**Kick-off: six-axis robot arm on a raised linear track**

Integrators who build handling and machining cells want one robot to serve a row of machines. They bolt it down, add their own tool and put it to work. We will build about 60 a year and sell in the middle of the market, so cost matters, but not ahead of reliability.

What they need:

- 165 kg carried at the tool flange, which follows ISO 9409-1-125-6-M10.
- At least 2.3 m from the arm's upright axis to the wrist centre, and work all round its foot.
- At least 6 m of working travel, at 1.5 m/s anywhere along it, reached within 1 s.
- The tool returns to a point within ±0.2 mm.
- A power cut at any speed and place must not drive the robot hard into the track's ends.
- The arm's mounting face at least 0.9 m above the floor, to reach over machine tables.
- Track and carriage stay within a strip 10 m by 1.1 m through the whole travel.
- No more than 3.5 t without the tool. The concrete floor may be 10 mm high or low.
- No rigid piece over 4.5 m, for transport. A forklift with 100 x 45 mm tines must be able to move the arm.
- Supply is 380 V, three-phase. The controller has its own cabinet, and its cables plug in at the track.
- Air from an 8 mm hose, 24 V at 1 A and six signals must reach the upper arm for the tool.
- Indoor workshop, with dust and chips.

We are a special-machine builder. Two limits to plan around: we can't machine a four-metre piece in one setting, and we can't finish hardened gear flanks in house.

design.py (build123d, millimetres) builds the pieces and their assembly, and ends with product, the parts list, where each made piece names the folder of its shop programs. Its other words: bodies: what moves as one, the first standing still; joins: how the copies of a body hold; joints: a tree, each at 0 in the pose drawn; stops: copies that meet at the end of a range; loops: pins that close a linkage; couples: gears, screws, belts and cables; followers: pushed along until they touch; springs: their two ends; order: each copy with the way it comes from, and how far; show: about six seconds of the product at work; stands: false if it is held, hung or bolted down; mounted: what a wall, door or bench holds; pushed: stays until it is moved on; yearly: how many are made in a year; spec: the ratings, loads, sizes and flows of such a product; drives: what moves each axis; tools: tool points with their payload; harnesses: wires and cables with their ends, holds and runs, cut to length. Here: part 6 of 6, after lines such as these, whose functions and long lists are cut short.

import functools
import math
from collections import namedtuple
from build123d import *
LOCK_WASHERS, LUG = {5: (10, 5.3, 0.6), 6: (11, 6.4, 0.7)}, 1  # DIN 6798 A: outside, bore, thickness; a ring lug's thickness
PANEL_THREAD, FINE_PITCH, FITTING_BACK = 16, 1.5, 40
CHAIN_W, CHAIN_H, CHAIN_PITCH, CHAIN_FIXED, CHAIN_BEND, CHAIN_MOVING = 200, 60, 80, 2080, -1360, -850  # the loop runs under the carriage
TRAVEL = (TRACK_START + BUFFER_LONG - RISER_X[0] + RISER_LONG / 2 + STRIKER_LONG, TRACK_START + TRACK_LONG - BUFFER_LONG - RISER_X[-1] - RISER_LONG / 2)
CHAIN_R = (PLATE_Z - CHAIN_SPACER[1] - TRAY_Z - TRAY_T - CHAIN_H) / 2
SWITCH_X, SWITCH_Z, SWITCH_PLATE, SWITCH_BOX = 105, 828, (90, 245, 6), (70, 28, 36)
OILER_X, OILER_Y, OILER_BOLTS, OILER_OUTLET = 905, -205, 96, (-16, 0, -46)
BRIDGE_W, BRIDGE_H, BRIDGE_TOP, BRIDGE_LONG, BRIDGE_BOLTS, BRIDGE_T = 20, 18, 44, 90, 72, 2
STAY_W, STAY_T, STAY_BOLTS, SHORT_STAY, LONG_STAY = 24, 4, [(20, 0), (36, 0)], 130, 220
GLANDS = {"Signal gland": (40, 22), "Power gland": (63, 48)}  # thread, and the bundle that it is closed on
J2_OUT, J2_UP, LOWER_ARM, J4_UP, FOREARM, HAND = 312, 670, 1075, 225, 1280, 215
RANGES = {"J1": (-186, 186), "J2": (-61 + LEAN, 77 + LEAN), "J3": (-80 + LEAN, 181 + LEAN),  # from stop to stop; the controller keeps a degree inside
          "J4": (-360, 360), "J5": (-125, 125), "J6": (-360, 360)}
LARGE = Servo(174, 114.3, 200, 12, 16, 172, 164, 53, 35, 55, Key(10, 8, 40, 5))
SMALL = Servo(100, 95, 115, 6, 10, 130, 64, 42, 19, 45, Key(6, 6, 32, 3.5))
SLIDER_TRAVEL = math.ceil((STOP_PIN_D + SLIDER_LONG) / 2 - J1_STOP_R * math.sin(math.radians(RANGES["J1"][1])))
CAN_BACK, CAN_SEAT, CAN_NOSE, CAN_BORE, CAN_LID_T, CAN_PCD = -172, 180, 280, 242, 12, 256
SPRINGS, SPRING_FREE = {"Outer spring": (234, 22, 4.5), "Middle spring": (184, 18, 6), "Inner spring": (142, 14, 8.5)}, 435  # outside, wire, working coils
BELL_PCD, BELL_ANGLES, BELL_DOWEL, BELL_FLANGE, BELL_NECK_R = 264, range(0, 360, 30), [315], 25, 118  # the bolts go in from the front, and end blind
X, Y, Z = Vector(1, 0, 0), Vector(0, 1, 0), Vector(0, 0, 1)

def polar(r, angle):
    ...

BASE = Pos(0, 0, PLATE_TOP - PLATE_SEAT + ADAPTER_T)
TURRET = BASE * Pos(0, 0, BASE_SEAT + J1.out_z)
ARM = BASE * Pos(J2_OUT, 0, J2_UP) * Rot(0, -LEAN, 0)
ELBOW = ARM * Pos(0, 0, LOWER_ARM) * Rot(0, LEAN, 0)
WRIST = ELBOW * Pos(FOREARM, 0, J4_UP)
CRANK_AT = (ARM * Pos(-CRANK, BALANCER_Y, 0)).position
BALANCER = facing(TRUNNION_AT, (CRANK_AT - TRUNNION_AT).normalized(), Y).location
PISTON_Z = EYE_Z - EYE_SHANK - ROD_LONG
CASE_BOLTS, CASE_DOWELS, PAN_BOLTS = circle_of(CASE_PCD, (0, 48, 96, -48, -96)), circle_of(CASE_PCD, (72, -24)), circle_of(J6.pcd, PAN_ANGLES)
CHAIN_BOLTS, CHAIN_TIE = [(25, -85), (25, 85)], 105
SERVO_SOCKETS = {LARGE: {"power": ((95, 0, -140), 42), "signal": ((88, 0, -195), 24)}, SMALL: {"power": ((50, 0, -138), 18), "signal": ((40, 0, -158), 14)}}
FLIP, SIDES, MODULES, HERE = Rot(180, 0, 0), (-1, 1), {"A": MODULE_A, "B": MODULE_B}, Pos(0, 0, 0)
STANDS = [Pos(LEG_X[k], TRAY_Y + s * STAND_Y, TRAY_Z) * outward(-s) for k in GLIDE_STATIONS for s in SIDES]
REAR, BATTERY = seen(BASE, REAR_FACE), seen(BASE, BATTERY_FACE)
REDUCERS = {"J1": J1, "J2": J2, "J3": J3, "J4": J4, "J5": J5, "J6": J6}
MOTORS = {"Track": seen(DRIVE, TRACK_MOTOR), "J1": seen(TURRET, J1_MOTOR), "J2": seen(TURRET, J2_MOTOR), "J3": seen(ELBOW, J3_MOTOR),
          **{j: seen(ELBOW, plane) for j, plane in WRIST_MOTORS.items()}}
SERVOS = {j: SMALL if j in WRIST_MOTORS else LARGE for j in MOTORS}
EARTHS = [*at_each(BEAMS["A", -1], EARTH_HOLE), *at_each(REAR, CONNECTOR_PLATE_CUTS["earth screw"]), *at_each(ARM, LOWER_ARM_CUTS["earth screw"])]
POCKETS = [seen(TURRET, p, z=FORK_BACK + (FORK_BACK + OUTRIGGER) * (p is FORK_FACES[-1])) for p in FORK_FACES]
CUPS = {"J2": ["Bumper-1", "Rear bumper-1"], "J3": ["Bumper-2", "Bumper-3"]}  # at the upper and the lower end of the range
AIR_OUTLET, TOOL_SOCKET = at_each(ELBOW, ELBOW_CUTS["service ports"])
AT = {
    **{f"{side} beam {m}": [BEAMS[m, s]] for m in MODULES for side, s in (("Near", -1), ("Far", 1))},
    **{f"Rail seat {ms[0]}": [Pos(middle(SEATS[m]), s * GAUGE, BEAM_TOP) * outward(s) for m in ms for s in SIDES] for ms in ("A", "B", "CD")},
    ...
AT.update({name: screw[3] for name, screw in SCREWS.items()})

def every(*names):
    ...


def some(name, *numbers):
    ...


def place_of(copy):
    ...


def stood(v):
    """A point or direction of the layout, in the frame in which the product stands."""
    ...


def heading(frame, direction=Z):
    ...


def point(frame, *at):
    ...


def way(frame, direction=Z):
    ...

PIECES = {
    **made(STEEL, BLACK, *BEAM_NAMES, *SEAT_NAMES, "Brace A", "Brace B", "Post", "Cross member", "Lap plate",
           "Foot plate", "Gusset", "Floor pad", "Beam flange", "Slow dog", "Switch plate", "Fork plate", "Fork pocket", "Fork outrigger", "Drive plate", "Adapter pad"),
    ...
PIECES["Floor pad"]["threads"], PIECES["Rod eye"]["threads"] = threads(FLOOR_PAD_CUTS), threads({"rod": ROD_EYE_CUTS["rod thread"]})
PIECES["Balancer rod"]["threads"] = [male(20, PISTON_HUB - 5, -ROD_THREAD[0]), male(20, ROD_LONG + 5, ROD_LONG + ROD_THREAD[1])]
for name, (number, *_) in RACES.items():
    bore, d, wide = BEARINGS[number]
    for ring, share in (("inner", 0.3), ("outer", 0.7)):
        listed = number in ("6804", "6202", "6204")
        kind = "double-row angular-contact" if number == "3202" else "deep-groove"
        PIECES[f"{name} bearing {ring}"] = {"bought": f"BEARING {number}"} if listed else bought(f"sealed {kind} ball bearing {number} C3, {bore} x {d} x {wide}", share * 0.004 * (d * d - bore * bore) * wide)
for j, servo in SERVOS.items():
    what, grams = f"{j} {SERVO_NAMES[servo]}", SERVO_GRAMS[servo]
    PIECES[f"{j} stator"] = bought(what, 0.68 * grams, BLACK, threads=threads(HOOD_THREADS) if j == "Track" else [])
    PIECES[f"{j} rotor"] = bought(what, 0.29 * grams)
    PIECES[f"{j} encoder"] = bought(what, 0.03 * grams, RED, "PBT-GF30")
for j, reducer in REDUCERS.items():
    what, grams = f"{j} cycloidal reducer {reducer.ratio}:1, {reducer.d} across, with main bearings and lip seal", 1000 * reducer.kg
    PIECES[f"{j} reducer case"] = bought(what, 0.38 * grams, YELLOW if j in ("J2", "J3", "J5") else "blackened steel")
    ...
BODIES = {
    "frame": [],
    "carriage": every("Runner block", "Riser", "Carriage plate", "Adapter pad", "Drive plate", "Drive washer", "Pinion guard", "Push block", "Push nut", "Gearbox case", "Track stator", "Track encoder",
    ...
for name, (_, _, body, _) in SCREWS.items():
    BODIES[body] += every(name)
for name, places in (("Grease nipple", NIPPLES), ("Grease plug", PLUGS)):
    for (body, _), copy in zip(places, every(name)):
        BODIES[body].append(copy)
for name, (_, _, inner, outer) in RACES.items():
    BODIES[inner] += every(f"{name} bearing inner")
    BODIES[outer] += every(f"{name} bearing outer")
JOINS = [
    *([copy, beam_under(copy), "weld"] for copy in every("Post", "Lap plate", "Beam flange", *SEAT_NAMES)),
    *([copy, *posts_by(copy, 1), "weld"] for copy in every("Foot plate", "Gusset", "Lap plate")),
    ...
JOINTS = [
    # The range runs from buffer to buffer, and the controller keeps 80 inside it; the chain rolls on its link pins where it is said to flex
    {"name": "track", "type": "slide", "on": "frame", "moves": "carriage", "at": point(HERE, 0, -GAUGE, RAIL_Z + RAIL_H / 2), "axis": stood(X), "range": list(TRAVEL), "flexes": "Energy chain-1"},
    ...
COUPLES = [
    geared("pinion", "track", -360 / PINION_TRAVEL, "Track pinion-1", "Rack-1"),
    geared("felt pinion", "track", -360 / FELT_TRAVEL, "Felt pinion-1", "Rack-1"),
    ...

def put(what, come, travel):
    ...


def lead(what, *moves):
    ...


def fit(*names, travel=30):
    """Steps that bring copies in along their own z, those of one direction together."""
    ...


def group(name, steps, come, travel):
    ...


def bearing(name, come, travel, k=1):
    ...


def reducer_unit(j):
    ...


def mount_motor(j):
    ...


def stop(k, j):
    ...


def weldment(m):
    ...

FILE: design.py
SHAFT_SET = [
    put("J5 shaft", X, 10), bearing("Neck", X, 120), put("Bevel spacer", X, 70), *fit("J5 key-2"), put("J5 bevel pinion", X, 40),
    *group("inner shaft", [put("J6 shaft", X, 10), put("Rear stub", -X, 40), put("Front stub", X, 40), bearing("Mitre", X, 40),
                           *fit("J6 key-2"), put("J6 bevel gear-1", X, 30)], X, 1150), bearing("J6 shaft", -X, 40)]
GEAR_CASE = [
    put("Gear case", Y, 10), *group("lay shaft", [put("Lay shaft", X, 10), bearing("Lay", -X, 50), bearing("Lay", X, 50, 2), *fit("Lay key")], X, 130),
    lead("J6 bevel gear-4", X * -22, Y * 70), *fit("Keeper washer", "Keeper screw"), put("Head gear-1", X, 30)]
WRIST_UNIT = [
    put("Wrist housing", X, 10), bearing("Cross", Y, 50), put("Head seal", Y, 50), bearing("Head", Y, 50),
    *group("cross shaft", [put("Cross shaft", Y, 10), *fit("Cross key-1"), put("J6 bevel gear-2", -Y, 30)], -Y, 200),
    lead("Cross key-2", Vector(heading(place_of("Cross key-2"))) * 5, Y * 50), put("J6 bevel gear-3", Y, 40),
    *group("shaft set", SHAFT_SET, -X, 200), put("Bearing spacer", -X, 1000),
    *group("J4 reducer", [put(reducer_unit("J4"), X, 10), put("Dowel-4", X, 20), *group("outer shaft", [put("J4 shaft", X, 10), *fit("J4 key-2")], -X, 90)], -X, 1000),
    *fit("J4 output bolt"), bearing("J5 shaft", -X, 80)]
# A horseshoe shim backs the head seal while the gear case is pressed over it
# The gear case's joint face is skimmed to the gap measured on its bearing; it is then screwed up, reamed with the head and dowelled
FOREARM_UNIT = [
    put("Forearm", X, 10), put("Nose seal", X, 60), *group("wrist", WRIST_UNIT, X, 900), *fit(*every("J4 case screw")), bearing("J4 shaft", -X, 120),
    lead("J4 key-1", Y * 15, X * -100), put("J4 wheel", -X, 100),
    *fit("J5 key-1"), put("J5 wheel", -X, 60), put("J6 shim", -X, 30), *fit("J6 key-1"), put("J6 wheel", -X, 30),
    *group("J5 reducer", [put(reducer_unit("J5"), Y, 10), put("J5 bevel wheel", Y, 40), put("Dowel-5", -Y, 20)], -Y, 100), *fit("J5 case screw"),
    put("Wrist head", -Y, 350), *fit("J5 output bolt"), *group("gear case", GEAR_CASE, Y, 250), *fit("Gear case screw"),
    *(lead(screw, X * -24, Z * math.copysign(120, z)) for screw, (_, z) in zip(every("Pan screw"), PAN_BOLTS)), *fit("Case dowel", "Sealing cap", travel=40),
    *group("J6 reducer", [put(reducer_unit("J6"), X, 10), put("Head gear-2", -X, 30), put("Dowel-6", X, 20)], X, 70),
    *fit("J6 case screw", "Tool flange", "J6 output bolt", "Wrist cap", "Wrist cap screw")]
AHEAD, BEHIND = heading(BALANCER), heading(BALANCER, -Z)
# A jack holds the springs drawn up while eye and lid go on, and the balancer is hung with the lower arm upright
BALANCER_UNIT = [
    put("Balancer can", Z, 10), *fit("Rod bush", "Trunnion bush", travel=60), put(list(SPRINGS), BEHIND, 380),
    *group("rod", [put("Balancer rod", Z, 10), put("Spring plate", BEHIND, 60), *fit("Rod nut")], BEHIND, 620),
    *group("eye", [put("Rod eye", Z, 10), *fit("Eye bush", "Eye seal", travel=50)], AHEAD, 40), *fit("Rod pin", "Balancer lid", "Balancer lid screw", "Oil hole screw", travel=50)]
# A crane carries each link until its motor and brake hold it; the gear rooms are filled last, with their plugs out
ORDER = [
    *fit("Floor pad", "Levelling stud", "Levelling nut", travel=70),
    *group("module A", weldment("A"), Z, 80), *group("module B", weldment("B"), Z, 850), put("Foot nut", Z, 130),
    put("Splice dowel", -X, 50), lead("Splice bolt", X * -65, Z * -200), lead("Splice nut", X * 35, Z * -200),
    put(every("Rail")[::2], Z, 50), put(every("Rail")[1::2], Z, 50), put("Short rail", Z, 50), put("Rack", Z, 80), *fit("Rail screw", "Rack screw", "Rack dowel", travel=50),
    put(["Tray A", "Tray B", "Tray D", "Tray E"], Z, 250), *group("inlet tray", [put("Tray C", Z, 10), *fit("Tray nut")], Z, 250), *fit("Tray screw"),
    *group("inlet", [put("Inlet bracket", Z, 10), *fit("Inlet signal socket", "Inlet power socket", "Inlet socket screw", "Air union-1")], Z, 250),
    *group("inlet box", [put("Inlet box", Z, 10), *fit(*GLANDS)], -X, 60), *fit("Inlet box screw", "Inlet screw", "Earth lock washer-1", "Earth screw"),
    put(some("Tie bridge", 1, 2), Z, 250), *fit("Frame bridge screw", "Slow dog", "Slow dog screw", "Switch dog", "Dog screw", "Rail cover A", "Rail cover B", "Rail cover screw", travel=70),
    *(step for k in range(1, len(STANDS) + 1) for step in group(f"glide stand {k}", fit(f"Glide stand-{k}", *some("Stand nut", 2 * k - 1, 2 * k)), Z, 400)),
    *fit("Stand screw", "Glide shoe", "Shoe sleeve", "Shoe screw", travel=120),
    put("Energy chain", Z, 400), put("Runner block", -X, 2050), *fit("Fixed chain screw", "Riser", "Striker", "Striker screw", "Chain spacer", travel=150),
    *group("plate", [put("Carriage plate", Z, 10), *fit("Pinion guard", "Guard screw", "Riser dowel", *some("Tie bridge", 12, 13, 14), "Hose bridge screw"),
                     put("Lubricator", Z, 70), *fit("Lubricator screw")], Z, 350), *fit("Riser screw", "Moving chain screw"),
    put(some("End plate", 1, 2), -X, 30), put(some("End plate", 3, 4), X, 30), *fit("End bolt", "End nut", "Buffer", "Buffer nut", travel=45),
    *fit(*some("Tie bridge", 3, 4, 5, 6, 7), "Carriage bridge screw"),
    *group("switch", [put("Switch plate", Y, 10), *fit("Position switch", "Switch screw")], -Y, 60), *fit("Switch plate screw"),
    *group("felt pinion", [put("Felt axle", Z, 10), *fit("Felt pinion", travel=70), put("Felt bracket", Z, 40), *fit("Felt nut")], Y, 60), lead("Felt bracket screw", Z * -40, X * 60, Z * -500, Y * -400),
    *fit("Base dowel", "Adapter pad", travel=60), put("Base", Z, 350), *fit("Base bolt"),
    put("J1 tube seal", Z, 150), put(reducer_unit("J1"), Z, 120),
    *group("J1 stop", [*fit("Stop slider", "Slider bush", travel=50), *fit("Stop rod", travel=220), *fit("Crush tube", travel=100)], Z, 120), *fit("Slider screw"),
    *fit("J1 case screw", "Dowel-1"), *group("turret", [put("Turret", Z, 10), put("Stop pin", -Z, 90), *fit("J1 stop screw")], Z, 100), put(["J1 output bolt", "J1 inner bolt"], Z, 520),
    put("J1 cable tube", Z, 700), put("Edge bush-1", Z, 500), lead("Edge bush-2", Z * -75, X * -450), *stop(1, "J2"),
    put([*some("Tie bridge", 8, 9), "Long stay-2"], Z, 500), *fit("Turret bridge screw", "Turret stay screw"),
    put(reducer_unit("J2")[:-1], Y, 100), *fit("J2 case screw", "Dowel-2"), put("Lower arm", Y, 450), *fit("J2 output bolt", "Core plug"), *mount_motor("J2"),
    *group("balancer", BALANCER_UNIT, BEHIND, 650), *fit("Trunnion pin", "Trunnion screw", "Crank pin", "Crank screw", travel=100),
    *group("elbow", [put("Elbow housing", Y, 10), *fit("J3 tube seal", "Dowel-7", "Long stay-1", "Elbow stay screw", "Air union-3", "Tool socket", travel=40), *stop(2, "J3"),
                     put(reducer_unit("J3"), Y, 80), *fit("J3 case screw", "Dowel-3")], -Y, 270),
    *fit("J3 output bolt"), put("J3 cable tube", Y, 240), *fit("Small edge bush", "Earth lock washer-3", "Arm earth screw"),
    *group("forearm", FOREARM_UNIT, X, 80),
    *(lead(copy, X * 80, Vector(0, *polar(150, angle))) for name in ("Forearm washer", "Forearm bolt") for copy, angle in zip(every(name), BELL_ANGLES)),
    put(some("Tie bridge", 10, 11), Y, 120), *fit("Lower arm bridge screw"),
    *(step for k, pocket in enumerate(POCKETS[:-1], 1) for step in group(f"fork {k}", fit(f"Fork plate-{k}", f"Fork pocket-{k}"), heading(pocket), 40)),
    *group("outrigger", fit("Fork plate-5", "Fork outrigger", "Fork plate-4", "Fork pocket-4"), Y, 40), put("Outrigger screw", Y, 340),
    put(every("Fork screw")[:4], -Y, 190), put(every("Fork screw")[4:], Y, 190),
    *group("connector panel", [put("Connector plate", X, 10), *fit("Base signal socket", "Base power socket", "Base socket screw", "Air union-2", "Cable stay-1", "Base stay screw", "Earth lock washer-2", "Base earth screw")], heading(REAR), 150),
    *group("battery box", [put("Battery lid", Y, 10), *fit("Standoff", "Battery board", "Board screw")], heading(BATTERY), 50), *fit("Panel lock washer", "Connector plate screw", "Battery lid screw"),
    *(step for j in ("J1", "J3", "J4", "J5", "J6") for step in mount_motor(j)),
    {"group": "track drive", "steps": [put(["Gearbox case", "Gearbox output", "Gearbox input"], Z, 10), put("Drive plate", -Z, 280),
                                       *fit("Gearbox screw"), put("Track pinion", -Z, 70), *fit("Pinion washer", "Pinion screw", travel=70)]},
    lead("@track drive", Y * 7, Z * 300), *fit("Drive washer", "Drive plate screw", "Push block", "Push block screw"),
    *group("push screw", [put("Push screw", Y, 10), put("Push nut", -Y, 50)], Y, 45), *mount_motor("Track"),
    *fit("Grease plug", "Grease nipple", travel=15),
    put("Motor cover", -X, 350), *fit("Motor cover screw", "Blanking screw"), put("Motor hood", Z, 100), *fit("Hood lock washer", "Hood screw")]

# ---- Wiring
# The robot works inside a fence with interlocked gates. The controller stands in a cabinet of its own, and its two cables plug into the inlet sockets in the tray.
#   400 V, 3 phases: seven servo amplifiers, 20 A (50 A for 3 s) each for the track and J1 to J3, 6.5 A (16 A) each for J4 to J6; power socket
#   PE: to every motor by a pole of its own, and to the track, the base and the lower arm by the power sockets' earth frames; the screens end on the sockets' housings
#   24 V, 6 A: seven brake outputs, 1 A (large motors) or 0.5 A; power socket. The stop buttons open the amplifiers' contactor and drop the brakes
#   5 V, 1 A: seven absolute encoders, 0.1 A each, with a screened RS-485 pair to their amplifiers; signal socket
#   24 V, 0.1 A: the position switch, on the overtravel and slow-zone inputs of the safety controller; signal socket
#   24 V, 1 A: the tool's supply and six signals, to the socket at the elbow; signal socket. An 8 hose brings its air to the union beside that socket
#   3.6 V, under 1 mA: the battery board in the base keeps the turn counts of the arm's six encoders, by a pair inside each one's screen; a cell in the cabinet keeps the track's
AXES = list(REDUCERS)
POLE_ORDER, FRAME_TERMINALS = ("J1", "J2", "J3", "Track", "J4", "J5", "J6"), (45, 46)  # each terminal of the earth frame takes one wire
COLOURS = ("brown", "white", "green", "yellow", "pink", "grey", "blue", "red")


def power_cores(j):
    size, amps, brake = ("AWG8", 20, 1) if SERVOS[j] is LARGE else ("AWG16", 6.5, 0.5)
    return [*((f"{j} {net}", colour, size, amps) for net, colour in zip("UVW", ("brown", "black", "grey"))), ("PE", "green-yellow", size, 0),
            (f"{j} BRAKE", "red", "0.5 mm2", brake), ("BRAKE 0V", "blue", "0.5 mm2", brake)]


def power_poles(j):
    """The large motors' phases and earths take the 40 A poles 1 to 16 of the power sockets; the small motors and the brakes follow."""
    n = POLE_ORDER.index(j)
    return [*poles(4 * n, 4), *poles(4 * len(POLE_ORDER) + 2 * n, 2)]


def poles(before, count=8):
    return range(before + 1, before + count + 1)


def signal_cores(j, size="0.25 mm2"):
    battery = f"VBAT{[*AXES, j].index(j) + 1}"
    nets = {"Switch": {"+24V": 0.1, "0V": 0.1, **{f"{lane} {channel}": 0.02 for lane in ("OVERTRAVEL", "SLOW") for channel in "AB"}},
            "Tool": {"TOOL 24V": 1, "TOOL 0V": 1, **{f"TOOL IO{k}": 0.1 for k in range(1, 7)}}
            }.get(j, {"+5V": 0.1, "0V": 0.1, f"{j} D+": 0.02, f"{j} D-": 0.02, battery: 0.001, "GND": 0.001})
    return [(net, colour, size, amps) for (net, amps), colour in zip(nets.items(), COLOURS)]


def cable(kind, d, start, end, cores, near, far=poles(0)):
    return {"kind": kind, "d": d, "from": start, "to": end, "cores": [[net, str(a), str(b), f"{colour} {size}", amps] for a, b, (net, colour, size, amps) in zip(near, far, cores)]}


def hose(d, start, end):
    return {"kind": f"PU hose {d}x{d - 2}", "d": d, "from": start, "to": end}


def hose_end(copy, at, out):
    return {"on": copy, "by": "fitting", "at": point(place_of(copy), *at), "out": way(place_of(copy), out)}


def motor_plugs(j, exit=None):
    kinds = ("M40 6", "M12 8") if SERVOS[j] is LARGE else ("Mini-Fit 2x3", "Micro-Fit 2x3")
    out, late = heading(MOTORS[j], X), {} if j == "J2" else {"after": f"{j} motor screw-1"}
    angled = {"exit": stood(exit), "row": stood(exit.cross(Vector(out)))} if exit else {"row": way(MOTORS[j], Y)}
    return {f"{j} {socket}": {"on": f"{j} {part}-1", "by": kind, "at": point(MOTORS[j], *SERVO_SOCKETS[SERVOS[j]][socket][0]), "out": stood(out), **angled,
                              "keyed": f"coding and label {j}", **late} for socket, part, kind in zip(("power", "signal"), ("stator", "encoder"), kinds)}


def insert(socket, panel):
    return {"on": panel, "drawn": socket, "by": "heavy-duty 46", "amps": 40 if "power" in socket else 5, "at": point(place_of(socket), 0, 0, -12), "out": way(place_of(socket), -Z),
            "keyed": "coding pins", "fitted_in_place": True}


def hood(socket):
    frame = place_of(socket)
    return {"on": socket, "by": "heavy-duty 46", "amps": 40 if "power" in socket else 5, "at": point(frame, 0, 0, 24), "out": way(frame), "row": way(frame, Y), "keyed": "coding pins"}


def earth_lug(k, screw, out):
    return {"on": f"Earth lock washer-{k}", "by": "ring M5", "at": point(EARTHS[k - 1], 0, 0, LOCK_WASHERS[5][2]), "out": out, "row": way(EARTHS[k - 1]), "after": screw}


def bridge_tie(k, d, along=-Y):
    frame = place_of(f"Tie bridge-{k}")
    return {"tie": f"Tie bridge-{k}", "at": point(frame, 0, 0, BRIDGE_H + d / 2), "along": way(frame, along)}


def stay_tie(stay, d, up):
    return {"tie": stay, "at": point(place_of(stay), 0, -(STAY_T + d) / 2, up), "along": way(place_of(stay))}


def gland(name):
    return {"by": f"{name}-1", "at": point(AT[name][0], 0, 0, 10), "along": way(AT[name][0])}


def run(start, long, end, frame=HERE, *points):
    return [start, long, *(point(frame, *p) for p in points), end]


def tied(*course):
    return {"via": run(*course), "cover": "ties"}


def sleeved(*course):
    return {"via": run(*course), "cover": "sleeve"}


TRACK_PLUGS = motor_plugs("Track", Y)
MOTOR_CABLES = {LARGE: ("6-core screened chain cable", 18), SMALL: ("6-core screened chain cable", 10)}
CHAIN_RUN = {"via": ["fixed", round(CHAIN_FIXED + CHAIN_MOVING + 2 * (CHAIN_TIE - CHAIN_BEND) + math.pi * CHAIN_R), "moving"], "chain": True}
# The arm's bundles are tied with J1 and J3 at the middle of their ranges, and lie loose in their sleeves along 530 of the J1 axis and 380 of the J3 axis:
# 350 degrees a metre at most, where the 4.8 torsion cables bear 375
HARNESSES = [
    {"name": "Track power", "after": "Connector plate screw-1",
     "ends": {"inlet": insert("Inlet power socket-1", "Inlet bracket-1"), "arm": hood("Base power socket-1"), "motor": TRACK_PLUGS["Track power"],
              "earth": earth_lug(1, "Earth screw-1", stood(X))},
     "holds": {"gland": gland("Power gland"), "fixed": bridge_tie(1, 48, Y), "moving": bridge_tie(3, 48, Y)},
     "wires": [["PE", f"inlet.{FRAME_TERMINALS[0]}", "earth.1", "AWG8 green-yellow"], ["PE", f"inlet.{FRAME_TERMINALS[1]}", f"arm.{FRAME_TERMINALS[0]}", "AWG8 green-yellow flex"]],
     "runs": [run("inlet", 122, "gland"), run("gland", 410, "earth"), tied("gland", 330, "fixed"), CHAIN_RUN, tied("moving", 392, "arm"),
              run("moving", 645, "motor", HERE, (-570, 40, 1000), (-520, 30, 1100), (-600, -30, 1230))],
     "cables": [*(cable(*MOTOR_CABLES[SERVOS[j]], "inlet", "arm", power_cores(j), power_poles(j), power_poles(j)) for j in AXES),
                cable(*MOTOR_CABLES[LARGE], "inlet", "motor", power_cores("Track"), power_poles("Track"))]},
    {"name": "Track signal", "after": "Connector plate screw-1",
     "ends": {"inlet": insert("Inlet signal socket-1", "Inlet bracket-1"), "arm": hood("Base signal socket-1"), "motor": TRACK_PLUGS["Track signal"],
              "switch": {"on": "Position switch-1", "by": "M12 8", "at": point(AT["Position switch"][0], -SWITCH_BOX[0] / 2, 0, SWITCH_BOX[1] / 2), "out": stood(-X)},
              "air in": hose_end("Air union-1", (0, 0, -FITTING_BACK), -Z), "air out": hose_end("Air union-2", (0, 0, 16), Z)},
     "holds": {"gland": gland("Signal gland"), "fixed": bridge_tie(2, 24, Y), "moving": bridge_tie(4, 24, Y), **{f"plate {k}": bridge_tie(k, 6) for k in (5, 6, 7)}},
     "runs": [run("inlet", 125, "gland"), tied("gland", 330, "fixed"), run("air in", 460, "fixed"), CHAIN_RUN, tied("moving", 375, "arm"), run("moving", 425, "air out"),
              run("moving", 740, "motor", HERE, (-570, 100, 1000), (-510, 100, 1100), (-590, 0, 1290)),
              run("moving", 610, "plate 7", HERE, (-600, 120, 1000), (-560, 125, 1040), (-620, 125, 1075), (-750, 40, 1066)),
              run("plate 7", 340, "plate 6", HERE, (-740, -300, 1066)), run("plate 6", 430, "plate 5"),
              run("plate 5", 410, "switch", HERE, (-105, -345, 1032), (-105, -392, 900), (-40, -396, 832))],
     "cables": [*(cable("4x0.25 screened twisted-pair chain cable", 5.2, "inlet", "arm", signal_cores(j)[:4], poles(4 * n), poles(6 * n)) for n, j in enumerate(AXES)),
                cable("6x0.25 screened twisted-pair chain cable", 6, "inlet", "motor", signal_cores("Track"), poles(24)),
                cable("6x0.25 screened chain cable", 6, "inlet", "switch", signal_cores("Switch"), poles(30)),
                cable("8x0.25 screened chain cable", 7, "inlet", "arm", signal_cores("Tool"), poles(36), poles(36)), hose(8, "air in", "air out")]},
    {"name": "Rack oil", "after": "Lubricator screw-1",
     "ends": {"pump": hose_end("Lubricator-1", OILER_OUTLET, -X), "felt": {**hose_end("Felt axle-1", (0, 0, 26), Z), "after": "Felt bracket screw-1"}},
     "holds": {f"plate {k}": bridge_tie(k, 6) for k in (12, 13, 14)},
     "runs": [["pump", 345, "plate 14", 355, "plate 13", 355, "plate 12", 300, "felt"]],
     "cables": [hose(6, "pump", "felt")]},
    {"name": "Arm", "after": "@connector panel",
     "ends": {"power": insert("Base power socket-1", "Connector plate-1"), "signal": insert("Base signal socket-1", "Connector plate-1"), "battery": {"board": "Battery board-1", "ref": "J1"},
              "earth": earth_lug(2, "Base earth screw-1", way(REAR, X)), "arm earth": earth_lug(3, "Arm earth screw-1", way(ARM, -Z)),
              "air in": {**hose_end("Air union-2", (0, 0, -FITTING_BACK), -Z), "after": "Base stay screw-1"}, "air out": hose_end("Air union-3", (0, 0, -FITTING_BACK), -Z),
              "tool": {"on": "Elbow housing-1", "drawn": "Tool socket-1", "by": "M12 8", "at": point(TOOL_SOCKET, 0, 0, -FITTING_BACK), "out": way(TOOL_SOCKET, -Z), "fitted_in_place": True},
              **motor_plugs("J1", Y), **motor_plugs("J2", -X), **motor_plugs("J3", X), "J3 signal": motor_plugs("J3", -X)["J3 signal"],
              **motor_plugs("J4"), **motor_plugs("J5"), **motor_plugs("J6")},
     "holds": {"base": {**stay_tie("Cable stay-1", 38, 118), "after": "Base stay screw-1"}, "deck": bridge_tie(8, 28), "arm foot": bridge_tie(10, 28), "arm top": bridge_tie(11, 28),
               "turret": stay_tie("Long stay-2", 38, 205), "shoulder": bridge_tie(9, 28), "elbow": stay_tie("Long stay-1", 28, 145)},
     "runs": [run("power", 140, "earth"), sleeved("power", 138, "base"), sleeved("signal", 138, "base"), run("air in", 143, "base"),
              sleeved("battery", 520, "signal", BASE, (0, 190, 110), (-170, 100, 110)),
              sleeved("base", 812, "turret", BASE, (-110, 0, 45), (-5, 0, 130), (0, 0, 420)),
              sleeved("turret", 205, "J1 power"), sleeved("turret", 205, "J1 signal"),
              sleeved("turret", 632, "J2 power", TURRET, (5, -50, 365), (30, -58, 240), (85, -85, 195), (107, -160, 175), (125, -275, 165)),
              sleeved("turret", 720, "J2 signal", TURRET, (10, -55, 380), (40, -62, 265), (85, -88, 220), (107, -160, 200), (120, -310, 190)),
              sleeved("turret", 540, "deck", TURRET, (-10, 15, 440), (20, 55, 340), (20, 50, 190)),
              sleeved("deck", 235, "shoulder"), sleeved("shoulder", 790, "arm foot", TURRET, (385, 260, 230), (300, 260, 440)), sleeved("arm foot", 405, "arm top"),
              run("arm top", 315, "arm earth"), sleeved("arm top", 805, "elbow", ARM, (0, 365, 980), (0, 300, LOWER_ARM), (0, 70, LOWER_ARM)),
              run("elbow", 245, "air out", ELBOW, (15, -125, 55)), run("elbow", 210, "tool", ELBOW, (15, -130, 30)),
              sleeved("elbow", 255, "J3 power", ELBOW, (20, -125, 25), (100, -110, -10)), sleeved("elbow", 90, "J3 signal"),
              *(sleeved("elbow", long, f"{j} {socket}", ELBOW, (-20, -122, 45)) for j, lengths in {"J4": (220, 228), "J5": (255, 275), "J6": (340, 375)}.items() for socket, long in zip(("power", "signal"), lengths))],
     "wires": [["PE", f"power.{FRAME_TERMINALS[0]}", "earth.1", "AWG8 green-yellow"], ["PE", f"power.{FRAME_TERMINALS[1]}", "arm earth.1", "AWG8 green-yellow flex"],
               *([net, f"power.{pole}", f"{j} power.{k}", f"{size} {colour} flex 600 V", amps] for j in AXES for k, pole, (net, colour, size, amps) in zip(poles(0), power_poles(j), power_cores(j))),
               *([net, f"battery.{2 * n + k}", f"signal.{6 * n + 4 + k}", f"AWG26 {colour}", 0.001] for n in range(len(AXES)) for k, net, colour in ((1, f"VBAT{n + 1}", "red"), (2, "GND", "black")))],
     "cables": [*(cable("6x0.14 screened twisted-pair torsion robot cable", 4.8, "signal", f"{j} signal", signal_cores(j, "0.14 mm2"), poles(6 * n)) for n, j in enumerate(AXES)),
                *(cable("4x0.25 screened torsion robot cable", 4.8, "signal", "tool", signal_cores("Tool")[k:k + 4], poles(36 + k), poles(k)) for k in (0, 4)), hose(8, "air in", "air out")]}]

# ---- Drives
# Joint, motor, rated and peak output (the motor's torque x ratio x 0.7 to 0.9, or the gearing's limit), speed
# The balancer pulls 11.3 kN with the lower arm upright, and adds 2210 N m at J2 with it 40 degrees forward, 4500 N m at 76
DRIVES = [("track", "Track", 4200, 10500, 1500), ("J1", "J1", 3500, 8800, 110), ("J2", "J2", 5100, 12500, 115), ("J3", "J3", 4600, 9000, 125),
          ("J4", "J4", 1030, 2500, 180), ("J5", "J5", 1030, 2500, 180), ("J6", "J6", 600, 1200, 260)]
# The wrist's shafts pass through the axes before them, so the controller adds those axes' turns to these motors; J6 turns with J4 too
COUPLED = {"J5": {"with": "J4"}, "J6": {"with": "J5"}}

product = {
    "name": "Six-axis arm on a raised seventh-axis track",
    "yearly": 60,
    "pieces": PIECES, "bodies": BODIES, "joins": JOINS, "joints": JOINTS, "couples": COUPLES, "order": ORDER, "harnesses": HARNESSES,
    "stops": [{"joint": "track", "at": TRAVEL[0], "between": ["Striker-1", "Buffer-1"]}, {"joint": "track", "at": TRAVEL[1], "between": ["Riser-3", "Buffer-3"]},
              *({"joint": j, "at": end, "between": ["Lower arm-1", cup]} for j, cups in CUPS.items() for end, cup in zip(RANGES[j], cups[::-1])),
              *({"joint": "J1 stop", "at": s * SLIDER_TRAVEL, "between": ["Stop slider-1", f"Crush tube-{k}"]} for s, k in ((1, 1), (-1, 2)))],
    "followers": [{"joint": "J1 stop", "between": ["Stop slider-1", "Stop pin-1"], "pushed": True}],
    "loops": [{"between": ["balancer rod", "lower arm"], "at": stood(CRANK_AT), "axis": stood(Y)}],
    "springs": [{"copy": f"{name}-1", "from": ["balancer rod", point(BALANCER, 0, 0, PISTON_Z)], "to": ["balancer", point(BALANCER, 0, 0, CAN_SEAT)]} for name in SPRINGS],
    "drives": [{"joint": joint, "by": [f"{m} stator-1", f"{m} rotor-1"], "rated": rated, "peak": peak, "speed": speed, "brake": True, **COUPLED.get(joint, {})}
               for joint, m, rated, peak, speed in DRIVES],
    "tools": [{"on": "Tool flange-1", "at": point(WRIST, HAND, 0, 0), "payload_kg": 165}],
    "stands": False, "mounted": every("Floor pad"),
    "show": [{"move": {"track": 400, "J1": -80, "J2": 95, "J3": 35, "J5": -30}, "seconds": 1.5},
             {"move": {"J2": 50, "J3": 55, "J5": -95, "J6": 90}, "seconds": 0.8},
             {"move": {"track": 3000, "J1": 20, "J4": 90, "J5": -40}, "seconds": 3},
             {"move": {"J1": 80, "J2": 85, "J3": 70, "J4": 180, "J5": 70, "J6": -60}, "seconds": 1},
             {"move": {"track": 0, "J1": 0, "J2": 0, "J3": 0, "J4": 0, "J5": 0, "J6": 0}, "seconds": 3.2}],
    "spec": {"grams": 1550000 + 1090000, "volts": 380, "mates": [["Tool flange-1", "PCD 125"]]},
}
